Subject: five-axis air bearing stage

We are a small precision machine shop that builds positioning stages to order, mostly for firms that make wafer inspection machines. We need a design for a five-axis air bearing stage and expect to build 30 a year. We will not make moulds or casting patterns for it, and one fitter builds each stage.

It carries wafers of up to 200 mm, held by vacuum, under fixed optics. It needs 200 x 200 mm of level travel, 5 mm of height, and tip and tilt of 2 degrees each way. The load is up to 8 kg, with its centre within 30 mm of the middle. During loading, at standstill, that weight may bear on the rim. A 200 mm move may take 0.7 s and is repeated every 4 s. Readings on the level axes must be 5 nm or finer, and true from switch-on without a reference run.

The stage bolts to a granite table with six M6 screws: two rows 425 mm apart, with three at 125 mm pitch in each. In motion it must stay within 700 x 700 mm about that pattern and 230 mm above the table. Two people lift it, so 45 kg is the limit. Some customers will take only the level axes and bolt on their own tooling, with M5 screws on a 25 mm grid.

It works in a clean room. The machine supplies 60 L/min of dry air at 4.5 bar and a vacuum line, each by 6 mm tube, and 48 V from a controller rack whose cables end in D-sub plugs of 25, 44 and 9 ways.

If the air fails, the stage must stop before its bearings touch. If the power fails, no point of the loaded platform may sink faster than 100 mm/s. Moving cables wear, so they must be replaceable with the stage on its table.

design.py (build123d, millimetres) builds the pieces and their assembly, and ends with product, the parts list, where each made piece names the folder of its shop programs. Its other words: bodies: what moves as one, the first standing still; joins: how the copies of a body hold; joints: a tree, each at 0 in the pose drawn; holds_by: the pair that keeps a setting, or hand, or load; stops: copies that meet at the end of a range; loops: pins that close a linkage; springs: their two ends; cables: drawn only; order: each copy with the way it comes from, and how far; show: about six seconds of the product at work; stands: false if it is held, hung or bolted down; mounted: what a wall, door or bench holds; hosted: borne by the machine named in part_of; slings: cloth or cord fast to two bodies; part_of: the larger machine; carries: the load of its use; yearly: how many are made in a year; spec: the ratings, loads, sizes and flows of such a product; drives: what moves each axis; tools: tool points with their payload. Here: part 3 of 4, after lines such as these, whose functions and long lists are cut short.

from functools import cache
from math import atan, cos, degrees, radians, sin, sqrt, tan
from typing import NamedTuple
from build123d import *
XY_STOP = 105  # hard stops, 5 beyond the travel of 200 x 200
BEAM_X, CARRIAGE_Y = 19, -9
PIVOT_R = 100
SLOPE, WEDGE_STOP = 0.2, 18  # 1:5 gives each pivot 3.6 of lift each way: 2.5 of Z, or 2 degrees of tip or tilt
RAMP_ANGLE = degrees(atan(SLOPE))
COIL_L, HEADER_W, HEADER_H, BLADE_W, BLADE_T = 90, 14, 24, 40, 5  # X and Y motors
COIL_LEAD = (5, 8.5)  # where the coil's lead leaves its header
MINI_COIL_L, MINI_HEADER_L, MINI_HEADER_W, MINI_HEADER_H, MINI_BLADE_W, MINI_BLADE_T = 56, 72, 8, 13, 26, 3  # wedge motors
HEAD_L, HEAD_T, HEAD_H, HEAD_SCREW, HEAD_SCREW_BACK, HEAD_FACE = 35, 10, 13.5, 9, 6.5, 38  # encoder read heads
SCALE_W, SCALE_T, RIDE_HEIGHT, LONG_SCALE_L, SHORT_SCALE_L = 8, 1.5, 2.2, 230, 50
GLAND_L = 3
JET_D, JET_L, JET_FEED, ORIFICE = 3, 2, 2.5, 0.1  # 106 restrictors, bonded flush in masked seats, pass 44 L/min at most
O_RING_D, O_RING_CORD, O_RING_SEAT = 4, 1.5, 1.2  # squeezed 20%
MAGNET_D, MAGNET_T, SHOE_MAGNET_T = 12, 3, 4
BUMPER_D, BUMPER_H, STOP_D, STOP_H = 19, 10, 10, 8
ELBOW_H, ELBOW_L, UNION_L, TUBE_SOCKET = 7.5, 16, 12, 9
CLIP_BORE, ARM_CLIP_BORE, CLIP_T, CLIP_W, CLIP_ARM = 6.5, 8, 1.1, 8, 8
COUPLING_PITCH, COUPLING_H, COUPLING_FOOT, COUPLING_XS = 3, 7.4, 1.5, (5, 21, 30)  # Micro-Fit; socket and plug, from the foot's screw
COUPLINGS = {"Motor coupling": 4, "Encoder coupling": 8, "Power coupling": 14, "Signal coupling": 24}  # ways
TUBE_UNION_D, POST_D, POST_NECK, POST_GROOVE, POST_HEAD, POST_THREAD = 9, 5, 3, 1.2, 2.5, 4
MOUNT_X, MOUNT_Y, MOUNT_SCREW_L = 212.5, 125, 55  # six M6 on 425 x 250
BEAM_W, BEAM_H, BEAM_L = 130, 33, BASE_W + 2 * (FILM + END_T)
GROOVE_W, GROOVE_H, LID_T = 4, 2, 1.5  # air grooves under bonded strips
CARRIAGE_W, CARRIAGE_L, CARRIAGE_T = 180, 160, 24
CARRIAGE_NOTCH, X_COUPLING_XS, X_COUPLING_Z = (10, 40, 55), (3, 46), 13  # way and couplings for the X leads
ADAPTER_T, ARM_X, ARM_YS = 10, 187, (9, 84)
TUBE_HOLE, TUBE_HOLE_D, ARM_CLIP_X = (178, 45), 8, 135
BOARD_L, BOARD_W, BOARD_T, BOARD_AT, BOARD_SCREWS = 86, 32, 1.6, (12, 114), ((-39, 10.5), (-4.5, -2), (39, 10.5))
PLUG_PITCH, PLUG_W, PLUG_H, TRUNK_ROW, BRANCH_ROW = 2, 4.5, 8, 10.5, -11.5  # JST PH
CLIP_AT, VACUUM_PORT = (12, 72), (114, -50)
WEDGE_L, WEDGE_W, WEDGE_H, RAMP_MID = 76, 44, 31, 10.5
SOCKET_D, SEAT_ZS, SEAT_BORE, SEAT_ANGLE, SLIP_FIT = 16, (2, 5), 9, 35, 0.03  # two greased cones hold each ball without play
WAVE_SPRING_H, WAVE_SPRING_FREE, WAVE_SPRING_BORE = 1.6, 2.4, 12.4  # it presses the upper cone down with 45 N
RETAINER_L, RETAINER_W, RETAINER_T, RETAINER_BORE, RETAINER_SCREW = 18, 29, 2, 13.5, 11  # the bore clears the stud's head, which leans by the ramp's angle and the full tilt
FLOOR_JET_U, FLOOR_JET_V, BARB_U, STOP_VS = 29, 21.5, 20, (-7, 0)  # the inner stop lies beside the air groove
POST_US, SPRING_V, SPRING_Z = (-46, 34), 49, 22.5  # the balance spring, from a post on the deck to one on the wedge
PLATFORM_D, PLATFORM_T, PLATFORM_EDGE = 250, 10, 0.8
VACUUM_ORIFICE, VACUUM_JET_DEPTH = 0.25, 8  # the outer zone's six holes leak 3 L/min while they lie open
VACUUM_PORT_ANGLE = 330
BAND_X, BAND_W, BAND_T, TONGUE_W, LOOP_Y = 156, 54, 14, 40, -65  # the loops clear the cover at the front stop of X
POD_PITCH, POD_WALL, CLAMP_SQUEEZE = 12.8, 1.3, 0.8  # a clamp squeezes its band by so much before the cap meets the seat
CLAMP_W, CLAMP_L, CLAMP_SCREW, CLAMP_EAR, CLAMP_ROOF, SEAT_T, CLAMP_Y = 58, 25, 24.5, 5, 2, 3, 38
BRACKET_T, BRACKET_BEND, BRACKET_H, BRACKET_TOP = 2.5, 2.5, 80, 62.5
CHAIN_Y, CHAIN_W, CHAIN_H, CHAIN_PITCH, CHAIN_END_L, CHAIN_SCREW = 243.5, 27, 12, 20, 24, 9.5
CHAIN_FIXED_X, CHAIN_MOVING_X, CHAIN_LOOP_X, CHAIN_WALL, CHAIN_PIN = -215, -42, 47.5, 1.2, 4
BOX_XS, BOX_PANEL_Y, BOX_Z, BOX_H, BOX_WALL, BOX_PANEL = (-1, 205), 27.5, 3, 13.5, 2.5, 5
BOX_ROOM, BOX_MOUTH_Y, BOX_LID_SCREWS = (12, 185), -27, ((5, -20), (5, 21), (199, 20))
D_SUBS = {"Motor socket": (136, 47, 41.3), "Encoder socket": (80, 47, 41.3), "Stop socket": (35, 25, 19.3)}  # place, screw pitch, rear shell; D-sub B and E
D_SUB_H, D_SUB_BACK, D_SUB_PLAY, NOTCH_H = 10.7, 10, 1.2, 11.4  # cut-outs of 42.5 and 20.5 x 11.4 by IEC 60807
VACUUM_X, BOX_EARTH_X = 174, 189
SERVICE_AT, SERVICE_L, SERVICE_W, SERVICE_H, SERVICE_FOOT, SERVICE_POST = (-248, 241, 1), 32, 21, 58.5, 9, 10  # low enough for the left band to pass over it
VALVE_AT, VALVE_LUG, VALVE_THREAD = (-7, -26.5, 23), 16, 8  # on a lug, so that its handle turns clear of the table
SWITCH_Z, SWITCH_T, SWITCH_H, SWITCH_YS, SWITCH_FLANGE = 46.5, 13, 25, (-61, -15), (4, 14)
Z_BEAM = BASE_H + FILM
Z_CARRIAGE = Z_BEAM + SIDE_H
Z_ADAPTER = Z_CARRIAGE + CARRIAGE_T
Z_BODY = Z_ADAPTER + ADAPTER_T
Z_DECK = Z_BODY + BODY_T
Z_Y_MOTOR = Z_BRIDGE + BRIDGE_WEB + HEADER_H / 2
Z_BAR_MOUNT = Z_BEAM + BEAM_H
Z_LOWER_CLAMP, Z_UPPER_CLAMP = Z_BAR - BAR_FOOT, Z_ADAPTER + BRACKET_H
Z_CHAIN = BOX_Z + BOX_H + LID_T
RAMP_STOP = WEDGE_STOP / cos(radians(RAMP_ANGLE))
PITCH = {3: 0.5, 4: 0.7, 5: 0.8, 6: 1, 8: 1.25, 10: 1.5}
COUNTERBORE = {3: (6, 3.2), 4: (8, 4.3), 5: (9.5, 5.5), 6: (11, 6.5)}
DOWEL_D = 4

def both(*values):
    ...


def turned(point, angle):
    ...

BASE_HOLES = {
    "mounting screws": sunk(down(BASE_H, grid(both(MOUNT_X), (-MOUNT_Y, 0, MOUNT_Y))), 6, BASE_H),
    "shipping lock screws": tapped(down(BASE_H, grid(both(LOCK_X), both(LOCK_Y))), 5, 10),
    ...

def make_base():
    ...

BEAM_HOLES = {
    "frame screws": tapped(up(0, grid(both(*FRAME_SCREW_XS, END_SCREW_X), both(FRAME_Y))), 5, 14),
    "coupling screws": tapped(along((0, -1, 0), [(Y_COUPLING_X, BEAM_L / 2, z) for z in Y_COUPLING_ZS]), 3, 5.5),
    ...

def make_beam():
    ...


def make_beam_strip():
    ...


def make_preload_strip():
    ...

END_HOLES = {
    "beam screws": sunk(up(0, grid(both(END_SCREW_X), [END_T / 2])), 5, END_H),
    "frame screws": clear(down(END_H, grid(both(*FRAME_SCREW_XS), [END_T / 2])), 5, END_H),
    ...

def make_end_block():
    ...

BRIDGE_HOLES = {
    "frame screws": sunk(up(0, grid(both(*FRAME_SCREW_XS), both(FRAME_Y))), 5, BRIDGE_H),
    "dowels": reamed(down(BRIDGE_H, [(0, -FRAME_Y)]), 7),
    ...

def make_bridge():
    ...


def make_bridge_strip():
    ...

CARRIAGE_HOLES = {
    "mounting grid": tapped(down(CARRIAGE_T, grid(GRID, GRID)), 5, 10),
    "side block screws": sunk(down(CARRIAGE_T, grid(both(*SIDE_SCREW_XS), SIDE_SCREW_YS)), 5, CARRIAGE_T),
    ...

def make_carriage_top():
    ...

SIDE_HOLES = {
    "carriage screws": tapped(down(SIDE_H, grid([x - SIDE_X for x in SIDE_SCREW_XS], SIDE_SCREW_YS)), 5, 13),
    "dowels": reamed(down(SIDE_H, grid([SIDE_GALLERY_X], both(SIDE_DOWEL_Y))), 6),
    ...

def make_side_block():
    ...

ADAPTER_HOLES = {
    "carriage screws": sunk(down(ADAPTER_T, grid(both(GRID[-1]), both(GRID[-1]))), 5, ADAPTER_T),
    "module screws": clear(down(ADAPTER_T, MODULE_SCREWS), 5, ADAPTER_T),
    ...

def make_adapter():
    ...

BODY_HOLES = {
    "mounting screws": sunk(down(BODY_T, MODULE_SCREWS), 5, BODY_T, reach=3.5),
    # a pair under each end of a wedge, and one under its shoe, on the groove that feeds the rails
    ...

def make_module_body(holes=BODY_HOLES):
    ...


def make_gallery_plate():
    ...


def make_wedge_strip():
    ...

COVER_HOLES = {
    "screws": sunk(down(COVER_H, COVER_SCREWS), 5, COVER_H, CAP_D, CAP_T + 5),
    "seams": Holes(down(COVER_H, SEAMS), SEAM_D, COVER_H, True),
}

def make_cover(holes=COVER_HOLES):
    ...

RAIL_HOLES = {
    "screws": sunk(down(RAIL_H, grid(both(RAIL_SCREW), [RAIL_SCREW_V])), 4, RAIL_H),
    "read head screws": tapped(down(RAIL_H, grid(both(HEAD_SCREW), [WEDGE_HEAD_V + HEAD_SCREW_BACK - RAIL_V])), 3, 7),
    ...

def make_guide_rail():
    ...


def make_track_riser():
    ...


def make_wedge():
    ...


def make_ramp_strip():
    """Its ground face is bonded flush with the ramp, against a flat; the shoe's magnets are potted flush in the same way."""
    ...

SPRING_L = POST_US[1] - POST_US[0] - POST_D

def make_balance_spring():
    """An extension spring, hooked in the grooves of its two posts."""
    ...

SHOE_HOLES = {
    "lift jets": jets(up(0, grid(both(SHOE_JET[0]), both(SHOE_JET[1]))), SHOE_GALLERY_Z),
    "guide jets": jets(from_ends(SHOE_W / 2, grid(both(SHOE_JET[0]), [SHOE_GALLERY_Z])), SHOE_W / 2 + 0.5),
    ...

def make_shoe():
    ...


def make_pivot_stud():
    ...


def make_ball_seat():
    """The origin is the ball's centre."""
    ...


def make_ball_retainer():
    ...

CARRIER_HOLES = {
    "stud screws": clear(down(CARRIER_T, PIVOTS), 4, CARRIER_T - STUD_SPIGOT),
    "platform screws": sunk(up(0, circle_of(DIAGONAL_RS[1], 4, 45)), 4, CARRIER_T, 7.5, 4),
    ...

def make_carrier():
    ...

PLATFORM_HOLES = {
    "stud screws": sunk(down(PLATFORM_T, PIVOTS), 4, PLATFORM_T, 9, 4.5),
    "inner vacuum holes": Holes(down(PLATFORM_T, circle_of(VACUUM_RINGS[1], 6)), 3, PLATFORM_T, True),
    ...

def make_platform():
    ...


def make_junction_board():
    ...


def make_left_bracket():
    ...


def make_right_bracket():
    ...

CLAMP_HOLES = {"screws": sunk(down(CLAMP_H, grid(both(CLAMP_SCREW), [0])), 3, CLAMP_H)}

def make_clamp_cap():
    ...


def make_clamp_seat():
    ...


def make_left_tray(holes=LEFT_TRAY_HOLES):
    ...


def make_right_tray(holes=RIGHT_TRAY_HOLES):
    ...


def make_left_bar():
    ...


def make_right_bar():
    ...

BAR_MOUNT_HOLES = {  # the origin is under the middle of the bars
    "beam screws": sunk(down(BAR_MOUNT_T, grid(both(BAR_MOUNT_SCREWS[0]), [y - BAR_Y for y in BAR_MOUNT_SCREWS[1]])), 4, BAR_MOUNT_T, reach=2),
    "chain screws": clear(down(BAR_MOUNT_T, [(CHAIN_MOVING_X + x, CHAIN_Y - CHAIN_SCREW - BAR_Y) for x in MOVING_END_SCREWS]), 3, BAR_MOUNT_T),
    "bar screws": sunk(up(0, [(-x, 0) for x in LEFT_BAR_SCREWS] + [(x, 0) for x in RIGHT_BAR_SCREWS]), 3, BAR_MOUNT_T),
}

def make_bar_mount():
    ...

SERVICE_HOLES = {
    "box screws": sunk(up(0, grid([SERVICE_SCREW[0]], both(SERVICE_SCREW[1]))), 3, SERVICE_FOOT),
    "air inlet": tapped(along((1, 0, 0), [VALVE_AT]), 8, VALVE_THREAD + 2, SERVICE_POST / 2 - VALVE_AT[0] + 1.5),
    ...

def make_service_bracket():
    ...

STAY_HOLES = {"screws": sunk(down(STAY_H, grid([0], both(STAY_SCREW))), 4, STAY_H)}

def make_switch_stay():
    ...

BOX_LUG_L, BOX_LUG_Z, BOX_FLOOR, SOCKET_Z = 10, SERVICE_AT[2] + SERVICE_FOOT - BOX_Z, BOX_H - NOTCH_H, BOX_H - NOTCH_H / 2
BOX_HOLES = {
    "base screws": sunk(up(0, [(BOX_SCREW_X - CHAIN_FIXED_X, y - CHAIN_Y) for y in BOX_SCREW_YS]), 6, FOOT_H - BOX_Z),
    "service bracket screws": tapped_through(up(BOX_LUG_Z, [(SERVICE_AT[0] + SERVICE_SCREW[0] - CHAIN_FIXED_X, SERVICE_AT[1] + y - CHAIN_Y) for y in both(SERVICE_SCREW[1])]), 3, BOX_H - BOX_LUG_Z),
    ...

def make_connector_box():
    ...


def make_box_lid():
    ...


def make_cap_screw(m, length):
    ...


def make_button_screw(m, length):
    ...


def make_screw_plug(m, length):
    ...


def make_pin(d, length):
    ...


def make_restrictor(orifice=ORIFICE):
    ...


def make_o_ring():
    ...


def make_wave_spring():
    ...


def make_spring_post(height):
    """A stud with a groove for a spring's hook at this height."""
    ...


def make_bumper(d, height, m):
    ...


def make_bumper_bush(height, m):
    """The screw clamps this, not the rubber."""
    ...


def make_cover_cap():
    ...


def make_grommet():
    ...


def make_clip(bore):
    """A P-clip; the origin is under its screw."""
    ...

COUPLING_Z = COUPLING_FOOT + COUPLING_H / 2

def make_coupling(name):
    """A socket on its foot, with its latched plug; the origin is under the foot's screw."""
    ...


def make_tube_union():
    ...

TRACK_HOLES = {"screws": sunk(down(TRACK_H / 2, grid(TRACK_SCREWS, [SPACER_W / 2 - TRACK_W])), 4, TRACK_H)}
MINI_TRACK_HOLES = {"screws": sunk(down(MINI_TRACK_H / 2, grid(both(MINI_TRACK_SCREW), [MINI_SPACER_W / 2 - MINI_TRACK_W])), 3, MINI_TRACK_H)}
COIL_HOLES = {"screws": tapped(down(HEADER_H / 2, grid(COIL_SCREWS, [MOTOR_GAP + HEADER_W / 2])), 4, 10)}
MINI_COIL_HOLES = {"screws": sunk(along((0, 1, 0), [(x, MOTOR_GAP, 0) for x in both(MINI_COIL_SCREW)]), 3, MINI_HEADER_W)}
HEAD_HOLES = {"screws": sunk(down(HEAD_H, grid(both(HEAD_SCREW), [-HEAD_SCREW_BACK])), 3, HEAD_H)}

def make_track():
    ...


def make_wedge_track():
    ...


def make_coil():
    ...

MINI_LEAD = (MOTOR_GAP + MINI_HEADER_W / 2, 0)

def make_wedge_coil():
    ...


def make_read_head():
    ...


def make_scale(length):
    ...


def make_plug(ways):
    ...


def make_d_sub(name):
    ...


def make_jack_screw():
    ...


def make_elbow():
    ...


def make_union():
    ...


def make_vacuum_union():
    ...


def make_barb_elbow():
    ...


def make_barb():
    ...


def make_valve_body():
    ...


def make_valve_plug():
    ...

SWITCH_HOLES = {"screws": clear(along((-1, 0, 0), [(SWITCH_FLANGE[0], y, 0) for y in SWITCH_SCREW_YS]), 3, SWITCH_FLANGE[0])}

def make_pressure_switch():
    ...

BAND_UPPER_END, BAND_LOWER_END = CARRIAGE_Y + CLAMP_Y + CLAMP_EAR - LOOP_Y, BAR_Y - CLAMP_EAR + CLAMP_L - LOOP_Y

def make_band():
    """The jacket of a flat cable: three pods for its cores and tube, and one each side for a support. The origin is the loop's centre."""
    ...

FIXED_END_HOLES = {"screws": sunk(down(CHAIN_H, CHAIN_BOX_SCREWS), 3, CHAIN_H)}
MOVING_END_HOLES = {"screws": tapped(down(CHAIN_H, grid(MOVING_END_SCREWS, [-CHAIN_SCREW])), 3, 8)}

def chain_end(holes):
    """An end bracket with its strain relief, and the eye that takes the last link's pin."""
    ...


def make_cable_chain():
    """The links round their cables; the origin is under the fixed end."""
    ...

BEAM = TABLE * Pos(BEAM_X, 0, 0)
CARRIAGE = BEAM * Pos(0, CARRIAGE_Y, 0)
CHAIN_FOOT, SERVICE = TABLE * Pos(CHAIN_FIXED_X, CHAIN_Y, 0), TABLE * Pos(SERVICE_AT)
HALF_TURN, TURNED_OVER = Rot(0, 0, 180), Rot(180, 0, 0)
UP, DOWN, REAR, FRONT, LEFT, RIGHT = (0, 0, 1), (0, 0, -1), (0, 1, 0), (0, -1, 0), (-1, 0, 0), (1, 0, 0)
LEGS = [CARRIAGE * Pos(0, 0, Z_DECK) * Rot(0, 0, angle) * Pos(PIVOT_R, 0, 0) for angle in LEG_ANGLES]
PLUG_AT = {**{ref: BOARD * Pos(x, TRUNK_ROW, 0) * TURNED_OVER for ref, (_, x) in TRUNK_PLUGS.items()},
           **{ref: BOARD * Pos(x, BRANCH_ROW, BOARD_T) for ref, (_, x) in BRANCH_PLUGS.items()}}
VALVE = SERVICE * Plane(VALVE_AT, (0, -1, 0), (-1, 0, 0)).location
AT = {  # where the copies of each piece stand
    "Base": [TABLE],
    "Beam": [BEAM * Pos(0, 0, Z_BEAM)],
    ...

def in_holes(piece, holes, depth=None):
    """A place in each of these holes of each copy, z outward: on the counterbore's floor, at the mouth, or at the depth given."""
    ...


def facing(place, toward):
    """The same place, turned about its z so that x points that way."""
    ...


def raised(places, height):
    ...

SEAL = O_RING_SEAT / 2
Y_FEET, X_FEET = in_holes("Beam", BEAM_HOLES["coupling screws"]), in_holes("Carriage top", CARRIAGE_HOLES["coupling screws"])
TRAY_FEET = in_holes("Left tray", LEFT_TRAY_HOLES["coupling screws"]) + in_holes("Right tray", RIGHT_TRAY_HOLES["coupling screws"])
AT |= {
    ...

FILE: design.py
    "End restrictor": in_holes("End block", END_HOLES["guide jets"]),
    "Bridge restrictor": in_holes("Bridge", BRIDGE_HOLES["preload jets"]),
    "Side restrictor": in_holes("Side block", SIDE_HOLES["lift jets"]._replace(mouths=SIDE_HOLES["lift jets"].mouths + SIDE_HOLES["guide jets"].mouths)),
    "Body restrictor": in_holes("Module body", BODY_HOLES["lift jets"]),
    "Rail restrictor": in_holes("Guide rail", RAIL_HOLES["guide jets"]),
    "Shoe restrictor": in_holes("Shoe", SHOE_HOLES["lift jets"]._replace(mouths=SHOE_HOLES["lift jets"].mouths + SHOE_HOLES["guide jets"].mouths)),
    "Vacuum restrictor": in_holes("Platform", PLATFORM_HOLES["outer vacuum holes"]),
    "Beam O-ring": in_holes("End block", END_HOLES["upper ports"], SEAL),
    "Bridge O-ring": in_holes("End block", END_HOLES["lower ports"], SEAL),
    "Side O-ring": in_holes("Side block", SIDE_HOLES["ports"], SEAL),
    "Adapter O-ring": in_holes("Carriage top", CARRIAGE_HOLES["module port"], SEAL) + in_holes("Adapter", ADAPTER_HOLES["module port"], SEAL),
    "Rail O-ring": in_holes("Guide rail", RAIL_HOLES["port"], SEAL),
    "Switch O-ring": in_holes("Service bracket", SERVICE_HOLES["switch port"], SEAL),
    "Beam dowel": in_holes("End block", END_HOLES["beam dowels"], 6)[:2],
    "Bridge dowel": in_holes("End block", END_HOLES["bridge dowel"], 6)[:1],
    "Side dowel": in_holes("Side block", SIDE_HOLES["dowels"], 6)[:2],
    "Module dowel": in_holes("Carriage top", CARRIAGE_HOLES["module dowels"], 5),
    "Platform dowel": in_holes("Platform", PLATFORM_HOLES["dowels"], 4),
    "Air elbow": [facing(in_holes("Beam", BEAM_HOLES["air outlet"])[0], (0, 0, -1)), facing(in_holes("Carriage top", CARRIAGE_HOLES["air inlet"])[0], (-1, 0, 0)),
                  facing(in_holes("Service bracket", SERVICE_HOLES["air outlet"])[0], (1, 0, 0))],
    "Air union": in_holes("Beam", BEAM_HOLES["strip galleries"])[:1],
    "Vacuum elbow": [facing(in_holes("Carrier", CARRIER_HOLES["vacuum port"])[0], (*turned((1, 0), VACUUM_PORT_ANGLE), 0)),
                     CARRIAGE * Pos(*VACUUM_PORT, Z_DECK) * Rot(0, 0, VACUUM_PORT_ANGLE - 90), facing(CARRIAGE * Pos(*VACUUM_PORT, Z_BODY) * TURNED_OVER, REAR)],
    "Vacuum union": in_holes("Connector box", BOX_HOLES["vacuum union"]),
    "Barb elbow": [leg * Pos(BARB_U - PIVOT_R, 0, 0) for leg in LEGS],
    "Shoe barb": in_holes("Shoe", SHOE_HOLES["air inlet"]),
    "Jack screw": in_holes("Connector box", BOX_HOLES["jack screws"], -1),
}
AT |= {"Bumper bush": AT["Base bumper"] + AT["Beam bumper"], "Stop bush": AT["Wedge stop"]}
DOWELS = {"Beam dowel": 12, "Bridge dowel": 12, "Side dowel": 12, "Module dowel": 20, "Platform dowel": 8}
SCREWS = {  # standard, thread, length, places; those on moving links go in with thread lock, plugs and fittings with thread sealant
    "Mounting screw": ("ISO4762", 6, MOUNT_SCREW_L, in_holes("Base", BASE_HOLES["mounting screws"])),
    "End block screw": ("ISO4762", 5, 35, in_holes("End block", END_HOLES["beam screws"])),
    "Frame screw": ("ISO4762", 5, 55, in_holes("Bridge", BRIDGE_HOLES["frame screws"])),
    "Side block screw": ("ISO4762", 5, 30, in_holes("Carriage top", CARRIAGE_HOLES["side block screws"])),
    "Bumper screw": ("ISO4762", 5, 12, raised(AT["Bumper bush"], BUMPER_H - COUNTERBORE[5][1])),
    "Track screw": ("ISO4762", 4, 25, in_holes("Y track", TRACK_HOLES["screws"]) + in_holes("X track", TRACK_HOLES["screws"])),
    "Y coil screw": ("ISO4762", 4, 14, in_holes("Bridge", BRIDGE_HOLES["coil screws"])),
    "X coil screw": ("ISO4762", 4, 25, in_holes("Carriage top", CARRIAGE_HOLES["coil screws"])),
    "Read head screw": ("ISO4762", 3, 16, in_holes("Read head", HEAD_HOLES["screws"])),
    "Adapter screw": ("ISO4762", 5, 12, in_holes("Adapter", ADAPTER_HOLES["carriage screws"])),
    "Module screw": ("ISO4762", 5, 25, in_holes("Module body", BODY_HOLES["mounting screws"])),
    "Rail screw": ("ISO4762", 4, 14, in_holes("Guide rail", RAIL_HOLES["screws"])),
    "Wedge track screw": ("ISO4762", 3, 30, in_holes("Wedge track", MINI_TRACK_HOLES["screws"])),
    "Wedge coil screw": ("ISO4762", 3, 10, in_holes("Wedge coil", MINI_COIL_HOLES["screws"])),
    "Stop screw": ("ISO4762", 3, 10, raised(AT["Wedge stop"], STOP_H - COUNTERBORE[3][1])),
    "Clip screw": ("ISO7380", 3, 8, raised(AT["Lead clip"] + AT["Harness clip"], 2 * CLIP_T)),
    "Coupling screw": ("ISO7380", 3, 6, raised(Y_FEET + TRAY_FEET + X_FEET, COUPLING_FOOT)),
    "Retainer screw": ("ISO7380", 3, 8, in_holes("Shoe", SHOE_HOLES["retainer screws"], -RETAINER_T)),
    "Board screw": ("ISO7380", 3, 8, in_holes("Module body", BODY_HOLES["board screws"], -BOARD_T)),
    "Cover screw": ("ISO4762", 5, 40, in_holes("Cover", COVER_HOLES["screws"])),
    "Module earth screw": ("ISO4762", 4, 5, in_holes("Module body", BODY_HOLES["earth screw"])),
    "Carrier screw": ("ISO4762", 4, 10, in_holes("Carrier", CARRIER_HOLES["platform screws"])),
    "Stud screw": ("ISO4762", 4, 14, in_holes("Platform", PLATFORM_HOLES["stud screws"])),
    "Bracket screw": ("ISO7380", 4, 16, in_holes("Adapter", ADAPTER_HOLES["bracket screws"], -BRACKET_T)),
    "Bracket clamp screw": ("ISO4762", 3, 18, in_holes("Clamp cap", CLAMP_HOLES["screws"])[:4]),
    "Clamp screw": ("ISO4762", 3, 20, in_holes("Clamp cap", CLAMP_HOLES["screws"])[4:]),
    "Bar screw": ("ISO4762", 3, 10, in_holes("Bar mount", BAR_MOUNT_HOLES["bar screws"])),

    "Bar mount screw": ("ISO7380", 4, 10, in_holes("Bar mount", BAR_MOUNT_HOLES["beam screws"])),
    "Chain mount screw": ("ISO7380", 3, 12, in_holes("Bar mount", BAR_MOUNT_HOLES["chain screws"])),
    "Chain box screw": ("ISO4762", 3, 16, in_holes("Chain fixed end", FIXED_END_HOLES["screws"])),
    "Service screw": ("ISO4762", 3, 12, in_holes("Service bracket", SERVICE_HOLES["box screws"])),
    "Stay screw": ("ISO4762", 4, 14, in_holes("Switch stay", STAY_HOLES["screws"])),
    "Switch screw": ("ISO7380", 3, 10, in_holes("Pressure switch", SWITCH_HOLES["screws"])),
    "Box screw": ("ISO4762", 6, 20, in_holes("Connector box", BOX_HOLES["base screws"])),
    "Lid screw": ("ISO7380", 3, 6, in_holes("Connector box", BOX_HOLES["lid screws"], -LID_T)),
    "Earth screw": ("ISO7380", 4, 6, in_holes("Connector box", BOX_HOLES["earth screw"])),
    "Beam plug": ("ISO4026", 8, 8, in_holes("Beam", BEAM_HOLES["cross gallery"])),
    "Strip gallery plug": ("ISO4026", 5, 5, in_holes("Beam", BEAM_HOLES["strip galleries"])[1:]),
    "End block plug": ("ISO4026", 5, 5, in_holes("End block", END_HOLES["galleries"])),
    "Side block plug": ("ISO4026", 8, 8, in_holes("Side block", SIDE_HOLES["gallery"])),
    "Carriage plug": ("ISO4026", 10, 10, in_holes("Carriage top", CARRIAGE_HOLES["cross gallery"])),
    "Rail plug": ("ISO4026", 5, 5, in_holes("Guide rail", RAIL_HOLES["gallery"])),
    "Service plug": ("ISO4026", 6, 6, in_holes("Service bracket", SERVICE_HOLES["gallery"])),
}
AT |= {name: places for name, (*_, places) in SCREWS.items()}


def placed(name, piece):
    return [place * piece for place in AT[name]]


def dowels(name):
    return placed(name, make_pin(DOWEL_D, DOWELS[name]))


def screws(name):
    standard, m, length, _ = SCREWS[name]
    return placed(name, {"ISO4762": make_cap_screw, "ISO7380": make_button_screw, "ISO4026": make_screw_plug}[standard](m, length))


if __name__ == "__main__":
    assembly = Compound(children=[
        *placed("Base", make_base()),  # Base
        *placed("Beam", make_beam()),  # Beam
        *placed("Beam strip", make_beam_strip()),  # Beam strip
        *placed("Preload strip", make_preload_strip()),  # Preload strip
        *placed("End block", make_end_block()),  # End block
        *placed("Bridge", make_bridge()),  # Bridge
        *placed("Bridge strip", make_bridge_strip()),  # Bridge strip
        *placed("Carriage top", make_carriage_top()),  # Carriage top
        *placed("Side block", make_side_block()),  # Side block
        *placed("Adapter", make_adapter()),  # Adapter
        *placed("Module body", make_module_body()),  # Module body
        *placed("Gallery plate", make_gallery_plate()),  # Gallery plate
        *placed("Wedge strip", make_wedge_strip()),  # Wedge strip
        *placed("Cover", make_cover()),  # Cover
        *placed("Guide rail", make_guide_rail()),  # Guide rail
        *placed("Track riser", make_track_riser()),  # Track riser
        *placed("Wedge", make_wedge()),  # Wedge
        *placed("Ramp strip", make_ramp_strip()),  # Ramp strip
        *placed("Balance spring", make_balance_spring()),  # Balance spring
        *placed("Shoe", make_shoe()),  # Shoe
        *placed("Pivot stud", make_pivot_stud()),  # Pivot stud
        *placed("Ball seat", make_ball_seat()),  # Ball seat
        *placed("Ball retainer", make_ball_retainer()),  # Ball retainer
        *placed("Carrier", make_carrier()),  # Carrier
        *placed("Platform", make_platform()),  # Platform
        *placed("Junction board", make_junction_board()),  # Junction board
        *placed("Left bracket", make_left_bracket()),  # Left bracket
        *placed("Right bracket", make_right_bracket()),  # Right bracket
        *placed("Clamp seat", make_clamp_seat()),  # Clamp seat
        *placed("Left tray", make_left_tray()),  # Left tray
        *placed("Right tray", make_right_tray()),  # Right tray
        *placed("Clamp cap", make_clamp_cap()),  # Clamp cap
        *placed("Left bar", make_left_bar()),  # Left bar
        *placed("Right bar", make_right_bar()),  # Right bar
        *placed("Bar mount", make_bar_mount()),  # Bar mount
        *placed("Service bracket", make_service_bracket()),  # Service bracket
        *placed("Switch stay", make_switch_stay()),  # Switch stay
        *placed("Connector box", make_connector_box()),  # Connector box
        *placed("Box lid", make_box_lid()),  # Box lid
        *placed("Y track", make_track()),  # Y track
        *placed("Y coil", make_coil()),  # Y coil
        *placed("X track", make_track()),  # X track
        *placed("X coil", make_coil()),  # X coil
        *placed("Wedge track", make_wedge_track()),  # Wedge track
        *placed("Wedge coil", make_wedge_coil()),  # Wedge coil
        *placed("Read head", make_read_head()),  # Read head
        *placed("Long scale", make_scale(LONG_SCALE_L)),  # Long scale
        *placed("Short scale", make_scale(SHORT_SCALE_L)),  # Short scale
        *placed("Flat cable band", make_band()),  # Flat cable band
        *placed("Cable chain", make_cable_chain()),  # Cable chain
        *placed("Chain fixed end", chain_end(FIXED_END_HOLES)),  # Chain fixed end
        *placed("Chain moving end", chain_end(MOVING_END_HOLES)),  # Chain moving end
        *placed("Pressure switch", make_pressure_switch()),  # Pressure switch
        *placed("Valve body", make_valve_body()),  # Valve body
        *placed("Valve plug", make_valve_plug()),  # Valve plug
        *placed("Trunk plug", make_plug(10)),  # Trunk plug
        *placed("Signal plug", make_plug(16)),  # Signal plug
        *placed("Motor plug", make_plug(4)),  # Motor plug
        *placed("Encoder plug", make_plug(7)),  # Encoder plug
        *placed("Motor coupling", make_coupling("Motor coupling")),  # Motor coupling
        *placed("Encoder coupling", make_coupling("Encoder coupling")),  # Encoder coupling
        *placed("Power coupling", make_coupling("Power coupling")),  # Power coupling
        *placed("Signal coupling", make_coupling("Signal coupling")),  # Signal coupling
        *placed("Motor socket", make_d_sub("Motor socket")),  # Motor socket
        *placed("Encoder socket", make_d_sub("Encoder socket")),  # Encoder socket
        *placed("Stop socket", make_d_sub("Stop socket")),  # Stop socket
        *placed("Jack screw", make_jack_screw()),  # Jack screw
        *placed("Preload magnet", make_pin(MAGNET_D, MAGNET_T)),  # Preload magnet
        *placed("Wedge magnet", make_pin(MAGNET_D, MAGNET_T)),  # Wedge magnet
        *placed("Shoe magnet", make_pin(MAGNET_D, SHOE_MAGNET_T)),  # Shoe magnet
        *placed("Wave spring", make_wave_spring()),  # Wave spring
        *placed("Deck post", make_spring_post(SPRING_Z)),  # Deck post
        *placed("Wedge post", make_spring_post(SPRING_V - WEDGE_W / 2)),  # Wedge post
        *placed("Base bumper", make_bumper(BUMPER_D, BUMPER_H, 5)),  # Base bumper
        *placed("Beam bumper", make_bumper(BUMPER_D, BUMPER_H, 5)),  # Beam bumper
        *placed("Wedge stop", make_bumper(STOP_D, STOP_H, 3)),  # Wedge stop
        *placed("Bumper bush", make_bumper_bush(BUMPER_H, 5)),  # Bumper bush
        *placed("Stop bush", make_bumper_bush(STOP_H, 3)),  # Stop bush
        *placed("Cover cap", make_cover_cap()),  # Cover cap
        *placed("Grommet", make_grommet()),  # Grommet
        *placed("Lead clip", make_clip(CLIP_BORE)),  # Lead clip
        *placed("Harness clip", make_clip(ARM_CLIP_BORE)),  # Harness clip
        *placed("Beam restrictor", make_restrictor()),  # Beam restrictor
        *placed("End restrictor", make_restrictor()),  # End restrictor
        *placed("Bridge restrictor", make_restrictor()),  # Bridge restrictor
        *placed("Side restrictor", make_restrictor()),  # Side restrictor
        *placed("Body restrictor", make_restrictor()),  # Body restrictor
        *placed("Rail restrictor", make_restrictor()),  # Rail restrictor
        *placed("Shoe restrictor", make_restrictor()),  # Shoe restrictor
        *placed("Vacuum restrictor", make_restrictor(VACUUM_ORIFICE)),  # Vacuum restrictor
        *placed("Beam O-ring", make_o_ring()),  # Beam O-ring
        *placed("Bridge O-ring", make_o_ring()),  # Bridge O-ring
        *placed("Side O-ring", make_o_ring()),  # Side O-ring
        *placed("Adapter O-ring", make_o_ring()),  # Adapter O-ring
        *placed("Rail O-ring", make_o_ring()),  # Rail O-ring
        *placed("Switch O-ring", make_o_ring()),  # Switch O-ring
        *dowels("Beam dowel"),  # Beam dowel
        *dowels("Bridge dowel"),  # Bridge dowel
        *dowels("Side dowel"),  # Side dowel
        *dowels("Module dowel"),  # Module dowel
        *dowels("Platform dowel"),  # Platform dowel
        *placed("Air elbow", make_elbow()),  # Air elbow
        *placed("Air union", make_union()),  # Air union
        *placed("Vacuum elbow", make_elbow()),  # Vacuum elbow
        *placed("Vacuum union", make_vacuum_union()),  # Vacuum union
        *placed("Tube union", make_tube_union()),  # Tube union
        *placed("Barb elbow", make_barb_elbow()),  # Barb elbow
        *placed("Shoe barb", make_barb()),  # Shoe barb
        *screws("Mounting screw"),  # Mounting screw
        *screws("End block screw"),  # End block screw
        *screws("Frame screw"),  # Frame screw
        *screws("Side block screw"),  # Side block screw
        *screws("Bumper screw"),  # Bumper screw
        *screws("Track screw"),  # Track screw
        *screws("Y coil screw"),  # Y coil screw
        *screws("X coil screw"),  # X coil screw
        *screws("Read head screw"),  # Read head screw
        *screws("Adapter screw"),  # Adapter screw
        *screws("Module screw"),  # Module screw
        *screws("Rail screw"),  # Rail screw
        *screws("Wedge track screw"),  # Wedge track screw
        *screws("Wedge coil screw"),  # Wedge coil screw
        *screws("Stop screw"),  # Stop screw
        *screws("Clip screw"),  # Clip screw
        *screws("Coupling screw"),  # Coupling screw
        *screws("Retainer screw"),  # Retainer screw
        *screws("Board screw"),  # Board screw
        *screws("Cover screw"),  # Cover screw
        *screws("Module earth screw"),  # Module earth screw
        *screws("Carrier screw"),  # Carrier screw
        *screws("Stud screw"),  # Stud screw
        *screws("Bracket screw"),  # Bracket screw
        *screws("Bracket clamp screw"),  # Bracket clamp screw
        *screws("Clamp screw"),  # Clamp screw
        *screws("Bar screw"),  # Bar screw
        *screws("Bar mount screw"),  # Bar mount screw
        *screws("Chain mount screw"),  # Chain mount screw
        *screws("Chain box screw"),  # Chain box screw
        *screws("Service screw"),  # Service screw
        *screws("Stay screw"),  # Stay screw
        *screws("Switch screw"),  # Switch screw
        *screws("Box screw"),  # Box screw
        *screws("Lid screw"),  # Lid screw
        *screws("Earth screw"),  # Earth screw
        *screws("Beam plug"),  # Beam plug
        *screws("Strip gallery plug"),  # Strip gallery plug
        *screws("End block plug"),  # End block plug
        *screws("Side block plug"),  # Side block plug
        *screws("Carriage plug"),  # Carriage plug
        *screws("Rail plug"),  # Rail plug
        *screws("Service plug"),  # Service plug
    ])


# ================================================================ product
def copies(name, part=0, of=1):
    """Names of a piece's copies: all, or one of so many equal shares."""
    share = len(AT[name]) // of
    return [f"{name}-{k + 1}" for k in range(part * share, (part + 1) * share)]


def every(*names, part=0, of=1):
    return [copy for name in names for copy in copies(name, part, of)]


def place_of(copy):
    name, _, number = copy.rpartition("-")
    return AT[name][int(number) - 1]


def tidy(vector):
    return [round(v, 4) for v in vector]


def heading(place, way):
    return tidy((place * Pos(way)).position - place.position)


def spot(place, point):
    return tidy((place * Pos(point)).position)


def in_elbow(copy):
    return spot(place_of(copy), (ELBOW_L - TUBE_SOCKET / 2, 0, ELBOW_H))


def put(names, way=(0, 0, 1), travel=60):
    return {"put": [names] if isinstance(names, str) else names, "from": tidy(way), "travel": travel}


def insert(names, travel=None):
    """Steps that put copies in along their own axes, one step for each direction."""
    ways = {}
    for copy in names:
        ways.setdefault(tuple(heading(place_of(copy), (0, 0, 1))), []).append(copy)
    length = SCREWS.get(names[0].rpartition("-")[0], (0, 0, 5))[2]
    return [put(group, way, travel or length + 15) for way, group in ways.items()]


def group(name, *steps):
    return {"group": name, "steps": [step for item in steps for step in (item if isinstance(item, list) else [item])]}


def joined(name, host, how):
    return [[copy, owner, how] for k, owner in enumerate(copies(host)) for copy in copies(name, k, len(AT[host]))]


def made(name, finish="black anodised", material="aluminium 6061-T6"):
    return {name: {"folder": name.lower().replace(" ", "_"), "material": material, "finish": finish}}


def bought(names, what, finish, material, grams, **more):
    return {name: {"bought": what, "finish": finish, "material": material, "grams": grams, **more} for name in names}


def male(m, length):
    return [{"male": True, "d": m, "pitch": PITCH[m], "from": [0, 0, 0], "to": [0, 0, -length]}]


def female(holes):
    return [{"male": False, "d": holes.size, "pitch": PITCH[holes.size], "from": tidy(point), "to": tidy(Vector(point) + Vector(way) * holes.reach)} for point, way in holes.mouths]


def lead(d, finish, *corners):
    """A cable or tube through corners, each (body, point), that are rounded to three diameters."""
    points = [point for _, point in corners]
    ways = [(b - a).normalized() for a, b in zip(points, points[1:])]
    through = [(corners[0][0], points[0], ways[0])]
    for (body, point), before, after in zip(corners[1:], ways, ways[1:]):
        back = 3 * d * tan(radians(before.get_angle(after)) / 2)
        through += [(body, point - before * back, before), (body, point + after * back, after)]
    through.append((corners[-1][0], points[-1], ways[-1]))
    apart = [a for a, b in zip(through, through[1:]) if (a[1] - b[1]).length > 1.5 or a is through[0]] + through[-1:]
    apart = [b for a, b in zip([None, *apart], apart) if a is None or (a[1] - b[1]).length > 1.5]
    return {"d": d, "finish": finish, "through": [[body, tidy(point), tidy(way)] for body, point, way in apart]}


def on(body, place, *points):
    return [(body, (place * Pos(point)).position) for point in points]


def on_beam(*points):
    return on("beam", BEAM, *points)


def on_carriage(*points):
    return on("carriage", CARRIAGE, *points)


def on_deck(*points):
    return on_carriage(*[(x, y, Z_DECK + z) for x, y, z in points])


def at_socket(body, copy, side=0):
    """Where a lead enters a coupling."""
    return on(body, place_of(copy), (COUPLING_XS[0], side, COUPLING_Z))


def at_plug(body, copy, side=0):
    """Where the next lead leaves the coupling's plug."""
    return on(body, place_of(copy), (COUPLING_XS[2], side, COUPLING_Z))


def into_plug(ref, rise):
    return on("carriage", PLUG_AT[ref], (0, 0, PLUG_H + rise), (0, 0, PLUG_H))


def chain_place(lane, layer):
    """Of a line in the chain's fixed end: lanes count from the front, and layer 0 is the outer one in the bend."""
    return (lane - 2) * LINE_PITCH, CHAIN_H / 2 + (layer - 0.5) * LINE_PITCH


def through_box(lane, layer, x):
    """In at the box's mouth, round its bay, and to the back of the socket at x."""
    y, z, bay = BOX_MOUTH_Y - 3 - lane * LINE_PITCH, BOX_Z + BOX_FLOOR + (layer + 0.5) * LINE_PITCH, BOX_ROOM[0] + 6 + lane * LINE_PITCH
    back = BOX_PANEL_Y - D_SUB_BACK
    return on("base", CHAIN_FOOT, (bay, y, z), (bay, back - 12 - lane * LINE_PITCH, z), (x, back - 12 - lane * LINE_PITCH, z), (x, back, z))


def to_box(lane, layer, x):
    """From the chain's fixed end in a half turn, forward and down."""
    (y, z), turn, inside = chain_place(lane, layer), -9 - 3.9 * lane, through_box(lane, layer, x)
    _, mouth = inside[0]
    return on("base", CHAIN_FOOT, (0, y, Z_CHAIN + z), (turn, y, Z_CHAIN + z)) + [("base", Vector(CHAIN_FIXED_X + turn, mouth.Y, mouth.Z))] + inside


def from_chain(lane, layer, x):
    y, z = chain_place(lane, layer)
    return on_beam((CHAIN_MOVING_X, CHAIN_Y + y, Z_BAR_MOUNT - z), (x, CHAIN_Y + y, Z_BAR_MOUNT - z))


def pod_x(side, lane):
    return side * (BAND_X + POD_PITCH * (1 - lane))


def into_band(side, lane, y):
    z = Z_LOWER_CLAMP - SEAT_T - BAND_T / 2
    return on_beam((pod_x(side, lane), y, z), (pod_x(side, lane), BAND_LOWER_END + LOOP_Y, z))


def from_band(side, lane, y):
    z = Z_UPPER_CLAMP + SEAT_T + BAND_T / 2
    return on_carriage((pod_x(side, lane), CLAMP_Y + CLAMP_EAR, z), (pod_x(side, lane), y, z))


def behind_arm(side, lane):
    """From a band's upper end down inside the bracket, and inward through the clip behind the arm."""
    y, z, x = ARM_YS[1] + ARM_CLIP_BORE / 2 + CLIP_T, Z_ADAPTER + ADAPTER_T / 2 - CLIP_ARM + 2 - 4 * lane, 174 + 5 * lane
    return from_band(side, lane, 58) + on_carriage(*[(side * px, py, pz) for px, py, pz in ((173 + 5 * lane, 63.5 - 7 * lane, 172), (x, y, 140), (x, y, z), (ARM_CLIP_X - 10, y, z))])


def through_arm(side, z):
    """A band's tube, down through the hole in the arm."""
    x, y = TUBE_HOLE
    return from_band(side, 2, 58) + on_carriage((side * x, y + 4, 172), (side * x, y, 140), (side * x, y, z))


def from_duct(x, coupling):
    """Out of the bridge's duct, and up behind the rear end block to a coupling."""
    (socket,) = at_socket("beam", coupling)
    return on_beam((x, 125, Z_DUCT), (x, 222, Z_DUCT)) + [("beam", Vector(BEAM_X + x, socket[1].Y, socket[1].Z)), socket]


def from_wedge_coil(n, *bow):
    """From a coil through a bow, which gives the wedge's stroke, and through the clip."""
    gland, coil = -MINI_HEADER_L / 2 - GLAND_L, AT["Wedge coil"][n - 1]
    x, z = turned((1.75, 0), (90, -30, 210)[n - 1])
    clip = [(CLIP_AT[0] - CLIP_ARM + x, CLIP_AT[1] + y, CLIP_BORE / 2 + CLIP_T + z) for y in both(CLIP_W)]
    return on(f"wedge {n}", coil, (gland, *MINI_LEAD)) + on("carriage", coil, (gland - 25, *MINI_LEAD)) + on_deck(*bow, *clip)


def from_wedge_head(n, length):
    return on("carriage", AT["Read head"][n + 1], HEAD_GLAND, (HEAD_GLAND[0] + length, *HEAD_GLAND[1:]))


def from_elbow(body, copy, length):
    return on(body, place_of(copy), (ELBOW_L, 0, ELBOW_H), (ELBOW_L + length, 0, ELBOW_H))


LINE_PITCH = 4.5
Z_DUCT, Z_TRAY_LINE = Z_Y_MOTOR - COIL_LEAD[1], Z_LOWER_CLAMP - SEAT_T - COUPLING_Z
X_LINE = (CARRIAGE_L / 2 + COUPLING_Z, Z_CARRIAGE + X_COUPLING_Z)
Y_LINE, TRUNK_Y = BEAM_L / 2 + COUPLING_Z, BOARD_AT[1] + TRUNK_ROW
SWITCH_LEAD_DROP = SERVICE_AT[2] + SWITCH_Z - (BOX_Z + BOX_FLOOR + 1.5 * LINE_PITCH)
MOTOR_X, ENCODER_X, STOP_X = (x for x, *_ in D_SUBS.values())
COIL_GLAND, HEAD_GLAND = (-COIL_L / 2 - GLAND_L, *COIL_LEAD), (HEAD_L / 2 + GLAND_L, -HEAD_T / 2, HEAD_H / 2)
POWER, SIGNAL, AIR, VACUUM = "black rubber", "dark grey plastic", "black plastic", "dark grey plastic"
LEG_NUMBERS, BRACKETS = (1, 2, 3), ("Left bracket-1", "Right bracket-1")


def block_unit(block, k, fittings, pins):
    """One of a pair of guide blocks; only the first has dowels."""
    steps = [insert(copies(name, k, 2)) for name in fittings] + [insert(copies(name)) for name in pins if k == 0]
    return group(f"{block.lower()} {k + 1}", put(f"{block}-{k + 1}"), *steps)


def shoe_unit(n):
    """The stud is set upright with a gauge, and the friction of its sprung seats keeps it so until the platform is on."""
    part = dict(part=n - 1, of=3)
    up_the_ramp, off_the_ramp, leg = heading(AT["Shoe"][n - 1], RIGHT), heading(AT["Shoe"][n - 1], UP), LEGS[n - 1]
    upright = {"at": tidy(AT["Pivot stud"][n - 1].position), "axis": heading(leg, REAR), "angle": RAMP_ANGLE}
    return [
        group(f"pivot {n}", put(f"Pivot stud-{n}"), put(f"Ball seat-{2 * n}") | {"turn": upright}, put(f"Wave spring-{n}"), put(f"Ball retainer-{n}")),
        group(f"shoe {n}", put(f"Shoe-{n}"), *[insert(every(name, **part)) for name in ("Shoe restrictor", "Shoe magnet", "Shoe barb")],
              put(f"Ball seat-{2 * n - 1}", off_the_ramp), put(f"@pivot {n}", off_the_ramp), insert(every("Retainer screw", **part))),
        group(f"wedge {n}", put(f"Wedge-{n}"), insert(every("Wedge magnet", **part)), put(f"Ramp strip-{n}", off_the_ramp), put(f"@shoe {n}", up_the_ramp, 80),
              put(f"Short scale-{n}", heading(leg, REAR), 10), put(f"Wedge coil-{n}", heading(leg, FRONT), 20), insert(every("Wedge coil screw", **part))),
        *[group(f"rail {k + 1}", put(f"Guide rail-{k + 1}"), *[insert(copies(name, k, 6)) for name in ("Rail restrictor", "Rail plug", "Rail O-ring")]) for k in (2 * n - 2, 2 * n - 1)],
    ]


def leg_steps(n):
    """The first rail lies against the wall of its recess; the second is pressed to the wedge on a foil of two films."""
    part, leg = dict(part=n - 1, of=3), LEGS[n - 1]
    return [
        put(f"@rail {2 * n - 1}"), *insert(copies("Rail screw", 2 * n - 2, 6)), put(f"@wedge {n}", heading(leg, RIGHT), 140),
        put(f"@rail {2 * n}"), *insert(copies("Rail screw", 2 * n - 1, 6)), put(f"Track riser-{n}"),
        {"put": [f"Wedge track-{n}"], "path": [heading(leg, (100, 0, 0)), [0, 0, 40]]}, *insert(every("Wedge track screw", **part)),
        put(f"Read head-{n + 2}"), *insert(copies("Read head screw", n + 1, 5)),
        *insert([f"Deck post-{n}", f"Wedge post-{n}"]), put(f"Balance spring-{n}"),
    ]


LEG_HARDWARE = {"wedge": ("Wedge", "Ramp strip", "Wedge post", "Wedge coil", "Wedge coil screw", "Short scale", "Wedge magnet"),
                "shoe": ("Shoe", "Shoe restrictor", "Shoe magnet", "Shoe barb", "Ball seat", "Wave spring", "Ball retainer", "Retainer screw")}
XY_MOTOR = "ironless linear motor, 3 phases, 48 V, 39 N at 3.2 A, 85 N peak at 6.9 A"
WEDGE_MOTOR = "ironless linear motor, 3 phases, 48 V, 16 N at 0.55 A, 58 N peak at 2 A, 19 ohm"
VALVE_NAME = "miniature shut-off valve 10 bar, M8 to 6 mm tube"
CHAIN_NAME = "cable chain 27 x 12 with end brackets, filled with cables for 80 V 8 A and two 4 mm tubes"
BUMPER_NAME, STOP_NAME = (f"polyurethane bumper {d} x {h} bonded on a steel bush" for d, h in ((BUMPER_D, BUMPER_H), (STOP_D, STOP_H)))
SHEET = "aluminium 5052-H32"
AIR_BAR = 4.5
LIFT = 2.5 / SLOPE
TIP = PIVOT_R * tan(radians(2)) / SLOPE

product = {
    "name": "Five-axis air bearing stage",
    "yearly": 30,
    "pieces": {
        **made("Base"), **made("Beam"), **made("End block"), **made("Bridge"), **made("Carriage top"), **made("Side block"),
        **made("Adapter"), **made("Module body"), **made("Cover"), **made("Guide rail"), **made("Track riser"), **made("Wedge"),
        **made("Shoe"), **made("Carrier"), **made("Platform"), **made("Left bar"), **made("Right bar"), **made("Bar mount"),
        **made("Service bracket"), **made("Switch stay"), **made("Connector box"), **made("Clamp cap", "aluminium"),
        **made("Clamp seat", "aluminium", SHEET), **made("Left tray", material=SHEET), **made("Right tray", material=SHEET),
        **made("Beam strip", material=SHEET), **made("Bridge strip", material=SHEET), **made("Gallery plate", material=SHEET), **made("Box lid", material=SHEET),
        **made("Preload strip", "blackened steel", "mild steel S235"), **made("Wedge strip", "blackened steel", "mild steel S235"),
        **made("Ramp strip", "blackened steel", "mild steel S235"), **made("Balance spring", "steel", "spring steel"),
        **made("Pivot stud", "stainless steel", "stainless steel 420"), **made("Ball seat", "bronze", "phosphor bronze"),
        **made("Ball retainer", "stainless steel", "stainless steel 304"), **made("Junction board", "green plastic", "FR4"),
        **made("Left bracket", "stainless steel", "stainless steel 304"), **made("Right bracket", "stainless steel", "stainless steel 304"),
        **bought(["Y track", "X track"], XY_MOTOR, "blackened steel", "steel", 1750),
        **bought(["Y coil", "X coil"], XY_MOTOR, "copper", "copper in epoxy", 160, threads=female(COIL_HOLES["screws"])),
        **bought(["Wedge track"], WEDGE_MOTOR, "steel", "steel", 245),
        **bought(["Wedge coil"], WEDGE_MOTOR, "copper", "copper in epoxy", 35),
        **bought(["Read head"], "absolute optical encoder read head, 1 nm, BiSS-C, 5 V 0.25 A", "aluminium", "aluminium", 12),
        **bought(["Long scale"], "absolute encoder scale, 230 mm", "gold", "stainless steel", 22),
        **bought(["Short scale"], "absolute encoder scale, 50 mm", "gold", "stainless steel", 5),
        **bought(["Flat cable band"], "clean-room flat cable 54 x 14 with screened cores for 80 V 8 A and a 4 mm tube", "#b4b4b4 plastic", "silicone", 400),
        **bought(["Cable chain"], CHAIN_NAME, "#505050 plastic", "PA6", 120),
        **bought(["Chain fixed end"], CHAIN_NAME, "#8c8c8c plastic", "PA6", 7),
        **bought(["Chain moving end"], CHAIN_NAME, "#8c8c8c plastic", "PA6", 7, threads=female(MOVING_END_HOLES["screws"])),
        **bought(["Pressure switch"], "slim pressure switch 10 bar, 24 V, opens under 4 bar", "#585858 plastic", "PBT", 30),
        **bought(["Valve body"], VALVE_NAME, "#585858 plastic", "brass", 19, threads=male(8, VALVE_THREAD)),
        **bought(["Valve plug"], VALVE_NAME, "#585858 plastic", "acetal", 6),
        **bought(["Trunk plug"], "JST PH header with keyed plug, 10 ways, 2 A", "white plastic", "PA6", 1.2),
        **bought(["Signal plug"], "JST PH header with keyed plug, 16 ways, 2 A", "white plastic", "PA6", 1.8),
        **bought(["Motor plug"], "JST PH header with keyed plug, 4 ways, 2 A", "white plastic", "PA6", 0.5),
        **bought(["Encoder plug"], "JST PH header with keyed plug, 7 ways, 2 A", "white plastic", "PA6", 0.8),
        **{name: {"bought": f"Micro-Fit inline socket on a foot, with keyed and latched plug, {ways} ways, 8.5 A", "finish": "black plastic", "material": "PA6", "grams": ways / 2}
           for name, ways in COUPLINGS.items()},
        **bought(["Motor socket"], "D-sub 25 connector, 7.5 A", "zinc steel", "steel", 14),
        **bought(["Encoder socket"], "D-sub HD 44 connector, 3 A", "zinc steel", "steel", 14),
        **bought(["Stop socket"], "D-sub 9 connector, 5 A", "zinc steel", "steel", 7),
        **bought(["Jack screw"], "D-sub jack screw M3", "nickel", "brass", 1, threads=male(3, 5.5)),
        **bought(["Base bumper", "Beam bumper"], BUMPER_NAME, "#484848 plastic", "TPU", 2.5), **bought(["Bumper bush"], BUMPER_NAME, "zinc steel", "steel", 1.7),
        **bought(["Wedge stop"], STOP_NAME, "#484848 plastic", "TPU", 0.5), **bought(["Stop bush"], STOP_NAME, "zinc steel", "steel", 0.7),
        **bought(["Cover cap"], "ribbed flush cap for a 12 mm counterbore", "#262626 plastic", "TPE", 0.7),
        **bought(["Grommet"], "grommet strip for 2.5 mm sheet, cut to length", "#8c8c8c plastic", "TPE", 0.8),
        **bought(["Lead clip"], "P-clip for a 6.5 mm bundle, M3", "white plastic", "PA6", 0.4),
        **bought(["Harness clip"], "P-clip for an 8 mm bundle, M3", "black plastic", "PA6", 0.5),
        **bought(["Wave spring"], f"wave spring for a {SOCKET_D} mm bore, free height {WAVE_SPRING_FREE}, 45 N at {WAVE_SPRING_H}", "stainless steel", "stainless steel", 0.3),
        **bought(["Deck post"], "spring anchor post M3, 25 long, grooved", "stainless steel", "stainless steel", 4, threads=male(3, POST_THREAD)),
        **bought(["Wedge post"], "spring anchor post M3, 29.5 long, grooved", "stainless steel", "stainless steel", 4.6, threads=male(3, POST_THREAD)),
        **bought([name for name in AT if name.endswith("restrictor")], f"jewel orifice restrictor {ORIFICE} in a 3 mm insert", "brass", "brass", 0.1),
        **bought(["Vacuum restrictor"], f"jewel orifice restrictor {VACUUM_ORIFICE} in a 3 mm insert", "brass", "brass", 0.1),
        **bought(["Air elbow", "Vacuum elbow"], "push-in swivel elbow M5 for 4 mm tube", "#303030 plastic", "brass", 4, threads=male(5, 4)),
        **bought(["Air union"], "push-in fitting M5 for 4 mm tube", "nickel", "brass", 4, threads=male(5, 4)),
        **bought(["Vacuum union"], "push-in bulkhead fitting M8, 6 mm to 4 mm tube", "nickel", "brass", 10, threads=male(8, D_SUB_BACK)),
        **bought(["Tube union"], "push-in straight union for 4 mm tube, with a mounting foot", "black plastic", "PBT", 3),
        **bought(["Barb elbow"], "swivel elbow fitting M3 for 2.5 mm tube", "brass", "brass", 1, threads=male(3, 3)),
        **bought(["Shoe barb"], "straight fitting M3 for 2.5 mm tube", "brass", "brass", 1, threads=male(3, 3)),
        **{name: {"bought": f"ORING {O_RING_D}x{O_RING_CORD}"} for name in AT if name.endswith("O-ring")},
        **{name: {"bought": f"ISO2338 {DOWEL_D}x{length}"} for name, length in DOWELS.items()},
        **{name: {"bought": f"MAGNET {MAGNET_D}x{MAGNET_T}"} for name in ("Preload magnet", "Wedge magnet")},
        "Shoe magnet": {"bought": f"MAGNET {MAGNET_D}x{SHOE_MAGNET_T}"},
        **{name: {"bought": f"{standard} M{m}x{length}", "finish": "stainless steel"} for name, (standard, m, length, _) in SCREWS.items()},
        "Mounting screw": {"bought": f"ISO4762 M6x{MOUNT_SCREW_L}", "finish": "blackened steel", "hosted": True},
    },
    "bodies": {
        "base": ["Base-1"],
        "beam": [
            *every("Beam", "Beam strip", "Preload strip", "End block", "Bridge", "Bridge strip", "Left bar", "Right bar", "Bar mount", "Y coil", "X track", "Beam bumper",
                   "Beam restrictor", "End restrictor", "Bridge restrictor", "Beam O-ring", "Bridge O-ring", "Beam dowel", "Bridge dowel", "End block screw", "Frame screw",
                   "Y coil screw", "Bar screw", "Bar mount screw", "Chain mount screw", "Beam plug", "Strip gallery plug", "End block plug", "Flat cable band",
                   "Chain moving end", "Left tray", "Right tray", "Clamp screw", "Power coupling", "Signal coupling", "Tube union"),
            *every("Bumper bush", "Bumper screw", "Track screw", "Clamp cap", "Long scale", part=1, of=2), *every("Motor coupling", "Encoder coupling", part=0, of=2),
            *every("Read head", "Read head screw", part=0, of=5), *copies("Coupling screw")[:5], "Air elbow-1", "Air union-1"],
        "carriage": [
            *every("Carriage top", "Side block", "Adapter", "Module body", "Gallery plate", "Cover", "Guide rail", "Track riser", "Junction board", "Left bracket",
                   "Right bracket", "X coil", "Wedge track", "Trunk plug", "Signal plug", "Motor plug", "Encoder plug", "Preload magnet", "Wedge stop", "Cover cap", "Side restrictor",
                   "Body restrictor", "Rail restrictor", "Side O-ring", "Adapter O-ring", "Rail O-ring", "Side dowel", "Module dowel", "Barb elbow", "Deck post", "Balance spring",
                   "Side block screw", "X coil screw", "Adapter screw", "Module screw", "Rail screw", "Wedge track screw", "Stop screw", "Board screw", "Cover screw",
                   "Module earth screw", "Bracket screw", "Side block plug", "Carriage plug", "Rail plug", "Wedge strip", "Stop bush", "Grommet", "Lead clip", "Harness clip",
                   "Clip screw", "Clamp seat", "Bracket clamp screw"),
            *copies("Clamp cap", 0, 2), *every("Motor coupling", "Encoder coupling", part=1, of=2), *copies("Coupling screw")[5:],
            *copies("Read head")[1:], *copies("Read head screw")[2:], *copies("Vacuum elbow")[1:], "Air elbow-2"],
        **{f"{body} {n}": every(*names, part=n - 1, of=3) for body, names in LEG_HARDWARE.items() for n in LEG_NUMBERS},
        "platform": [*every("Platform", "Carrier", "Pivot stud", "Platform dowel", "Vacuum restrictor", "Carrier screw", "Stud screw"), "Vacuum elbow-1"],
        "valve plug": ["Valve plug-1"],
    },

    "joins": [
        *joined("Preload strip", "Beam", "glue"), *joined("Bridge strip", "Bridge", "glue"), *joined("Gallery plate", "Module body", "glue"),
        *joined("Beam restrictor", "Beam", "glue"), *joined("End restrictor", "End block", "glue"), *joined("Bridge restrictor", "Bridge", "glue"),
        *joined("Side restrictor", "Side block", "glue"), *joined("Body restrictor", "Module body", "glue"), *joined("Rail restrictor", "Guide rail", "glue"),
        *joined("Shoe restrictor", "Shoe", "glue"), *joined("Preload magnet", "Carriage top", "glue"), *joined("Short scale", "Wedge", "glue"),
        *joined("Wedge strip", "Module body", "glue"), *joined("Wedge magnet", "Wedge", "glue"), *joined("Beam strip", "Beam", "glue"),
        *joined("Ramp strip", "Wedge", "glue"), *joined("Shoe magnet", "Shoe", "glue"), *joined("Vacuum restrictor", "Platform", "glue"),
        *[[lower_seat, shoe, "glue"] for lower_seat, shoe in zip(copies("Ball seat")[::2], copies("Shoe"))],
        ["Long scale-1", "Base-1", "glue"], ["Long scale-2", "Beam-1", "glue"],
        ["Carrier-1", "Platform-1", "glue"],  # flange sealant round the vacuum channels; the screws hold the two
        # m6 dowels in H7 holes are only a light drive fit; what keeps each is that it is shut in at both ends
        *[[dowel, "End block-1", "press"] for dowel in every("Beam dowel", "Bridge dowel")], *[[dowel, "Side block-1", "press"] for dowel in copies("Side dowel")],
        *joined("Module dowel", "Carriage top", "press"), *joined("Platform dowel", "Platform", "press"),
        *joined("Cover cap", "Cover", "press"),
        *[[grommet, bracket, "snap"] for grommet, bracket in zip(copies("Grommet"), BRACKETS)],
        *[["Cable chain-1", end, "snap"] for end in every("Chain fixed end", "Chain moving end")],
        *[join for plug in ("Trunk plug", "Signal plug", "Motor plug", "Encoder plug") for join in joined(plug, "Junction board", "solder")],
    ],
    "joints": [
        # Y and X from stop to stop; the controller keeps 5 inside each. The carriage floats on the base itself, and the beam only guides it
        {"name": "Y", "type": "slide", "on": "base", "moves": "beam", "at": tidy(AT["Beam"][0].position), "axis": RIGHT, "range": [-XY_STOP - BEAM_X, XY_STOP - BEAM_X]},
        {"name": "X", "type": "slide", "on": "beam", "moves": "carriage", "at": spot(CARRIAGE, (0, 0, Z_BEAM)), "axis": REAR, "range": [-XY_STOP - CARRIAGE_Y, XY_STOP - CARRIAGE_Y]},
        # Z, tip and tilt: a wedge that goes inward lifts its pivot. The three share one stroke, so the full tilt is had at mid height
        *[{"name": f"lift {n}", "type": "slide", "on": "carriage", "moves": f"wedge {n}", "at": tidy(leg.position), "axis": heading(leg, LEFT), "range": both(WEDGE_STOP)} for n, leg in enumerate(LEGS, 1)],
        *[{"name": f"ramp {n}", "type": "slide", "on": f"wedge {n}", "moves": f"shoe {n}", "at": tidy(shoe.position), "axis": heading(shoe, RIGHT), "range": both(RAMP_STOP)} for n, shoe in enumerate(AT["Shoe"], 1)],
        # the rated 2 degrees; the wedges' stops allow up to 2.7, and the three radial guides leave it no turn
        {"name": "platform", "type": "ball", "on": "shoe 1", "moves": "platform", "at": tidy(AT["Pivot stud"][0].position), "axis": UP, "range": both(2)},
        {"name": "air valve", "type": "hinge", "on": "base", "moves": "valve plug", "at": tidy(VALVE.position), "axis": LEFT, "holds_by": ["Valve plug-1", "Valve body-1"]},
    ],
    "loops": [{"between": [f"shoe {n}", "platform"], "type": "ball", "at": tidy(AT["Pivot stud"][n - 1].position), "axis": UP} for n in LEG_NUMBERS[1:]],
    "springs": [{"copy": f"Balance spring-{n}", "from": ["carriage", spot(spring, (0, 0, 0))], "to": [f"wedge {n}", spot(spring, (0, 0, SPRING_L))]} for n, spring in enumerate(AT["Balance spring"], 1)],
    "stops": [
        {"joint": "Y", "at": -XY_STOP - BEAM_X, "between": ["Bridge-1", "Base bumper-1"]}, {"joint": "Y", "at": XY_STOP - BEAM_X, "between": ["Bridge-1", "Base bumper-3"]},
        {"joint": "X", "at": -XY_STOP - CARRIAGE_Y, "between": ["Side block-1", "Beam bumper-1"]}, {"joint": "X", "at": XY_STOP - CARRIAGE_Y, "between": ["Side block-1", "Beam bumper-2"]},
        *[{"joint": f"lift {n}", "at": end, "between": [f"Wedge-{n}", stop]} for n in LEG_NUMBERS for end, stop in zip((WEDGE_STOP, -WEDGE_STOP), copies("Wedge stop", n - 1, 3))],
    ],
    "drives": [
        # 2 m/s is the motor's rating. With module and payload, 29 and 20 kg, Y and X speed up at 3 and 4.3 m/s2 and reach about 0.8 m/s
        {"joint": "Y", "by": ["Y track-1", "Y coil-1"], "rated": 39, "peak": 85, "speed": 2000},
        {"joint": "X", "by": ["X track-1", "X coil-1"], "rated": 39, "peak": 85, "speed": 2000},
        # Beside its balance spring each holds 2.6 N at mid height, empty or with the payload. Without current the board's relays short
        # the coils, which then drag with 30 N s/m: the platform settles on its stops, at 0.02 m/s with the payload, or rises if it is empty
        *[{"joint": f"lift {n}", "by": [f"Wedge track-{n}", f"Wedge coil-{n}"], "rated": 16, "peak": 58, "speed": 250} for n in LEG_NUMBERS],
    ],
    "tools": [{"on": "Platform-1", "at": spot(AT["Platform"][0], (0, 0, PLATFORM_T)), "payload_kg": 8}],
    "carries": [{"on": ["Platform-1"], "newtons": 80}],
    "slings": [["Flat cable band-1", "beam", "carriage"], ["Flat cable band-2", "beam", "carriage"], ["Cable chain-1", "base", "beam"]],
    # The drives, supplies and their fuses are in the controller's rack; all lines pass the connector box and the chain.
    # Chain, bands, coils and heads each end in plugs or push-in fittings, and are changed alone.
    # 48 V motor bus, 20 A peak, five three-phase drives with current limits, by the motor socket (7.5 A a pin):
    #   Y coil, 6.9 A peak: chain, coupling, bridge duct.  X coil, 6.9 A peak: chain, power coupling, left band, coupling.
    #   Wedge coils, 2 A peak each: chain, power coupling, left band, J1, then J3, J4 and J2 for lifts 1, 2 and 3 (2 A a pin).
    # 5 V, limited to 1.5 A, and five BiSS-C inputs, each with its own clock and data pair, by the encoder socket:
    #   Y head: chain, coupling, bridge duct.  X head: chain, signal coupling, right band, coupling.
    #   Wedge heads: chain, signal coupling, right band, J5, then J7, J8 and J6.
    #   Brake output, 0.1 A to ground, on J5: it holds the three relays open while the lift drives are on.
    # 24 V, 0.1 A stop loop, by the stop socket: the pressure switch opens it under 4 bar, while the films still bear. The rack
    #   then brakes X and Y with their motors, lowers the platform, and cuts the drives; at a mains failure it does so on its bus's charge.
    # Earth: each coil's header by a core of its lead; the screws on the box and under the module take the machine's earth straps.
    # Air at 4.5 bar, 4.1 at the module: valve, service bracket, chain, beam; from there left band, carriage top, side blocks and module.
    # Vacuum: union on the connector box, chain, tube union, right band, module floor, carrier.
    "cables": [
        # connector box and air service
        lead(3, SIGNAL, *to_box(0, 0, ENCODER_X - 10)), lead(4, SIGNAL, *to_box(1, 0, ENCODER_X + 10)), lead(3, SIGNAL, *to_box(1, 1, ENCODER_X)),
        lead(4, POWER, *to_box(2, 0, MOTOR_X - 10)), lead(4, POWER, *to_box(3, 0, MOTOR_X + 10)), lead(4, POWER, *to_box(2, 1, MOTOR_X)),
        lead(4, VACUUM, *to_box(3, 1, VACUUM_X)),
        lead(2.5, SIGNAL, *on("base", AT["Pressure switch"][0], (11, -24, -SWITCH_H / 2), (11, -24, -25), (21, -27.5, -SWITCH_LEAD_DROP)), *through_box(0, 1, STOP_X)),
        lead(4, AIR, *from_elbow("base", "Air elbow-3", 4), *on("base", CHAIN_FOOT, (0, 10, Z_CHAIN + chain_place(4, 1)[1]))),
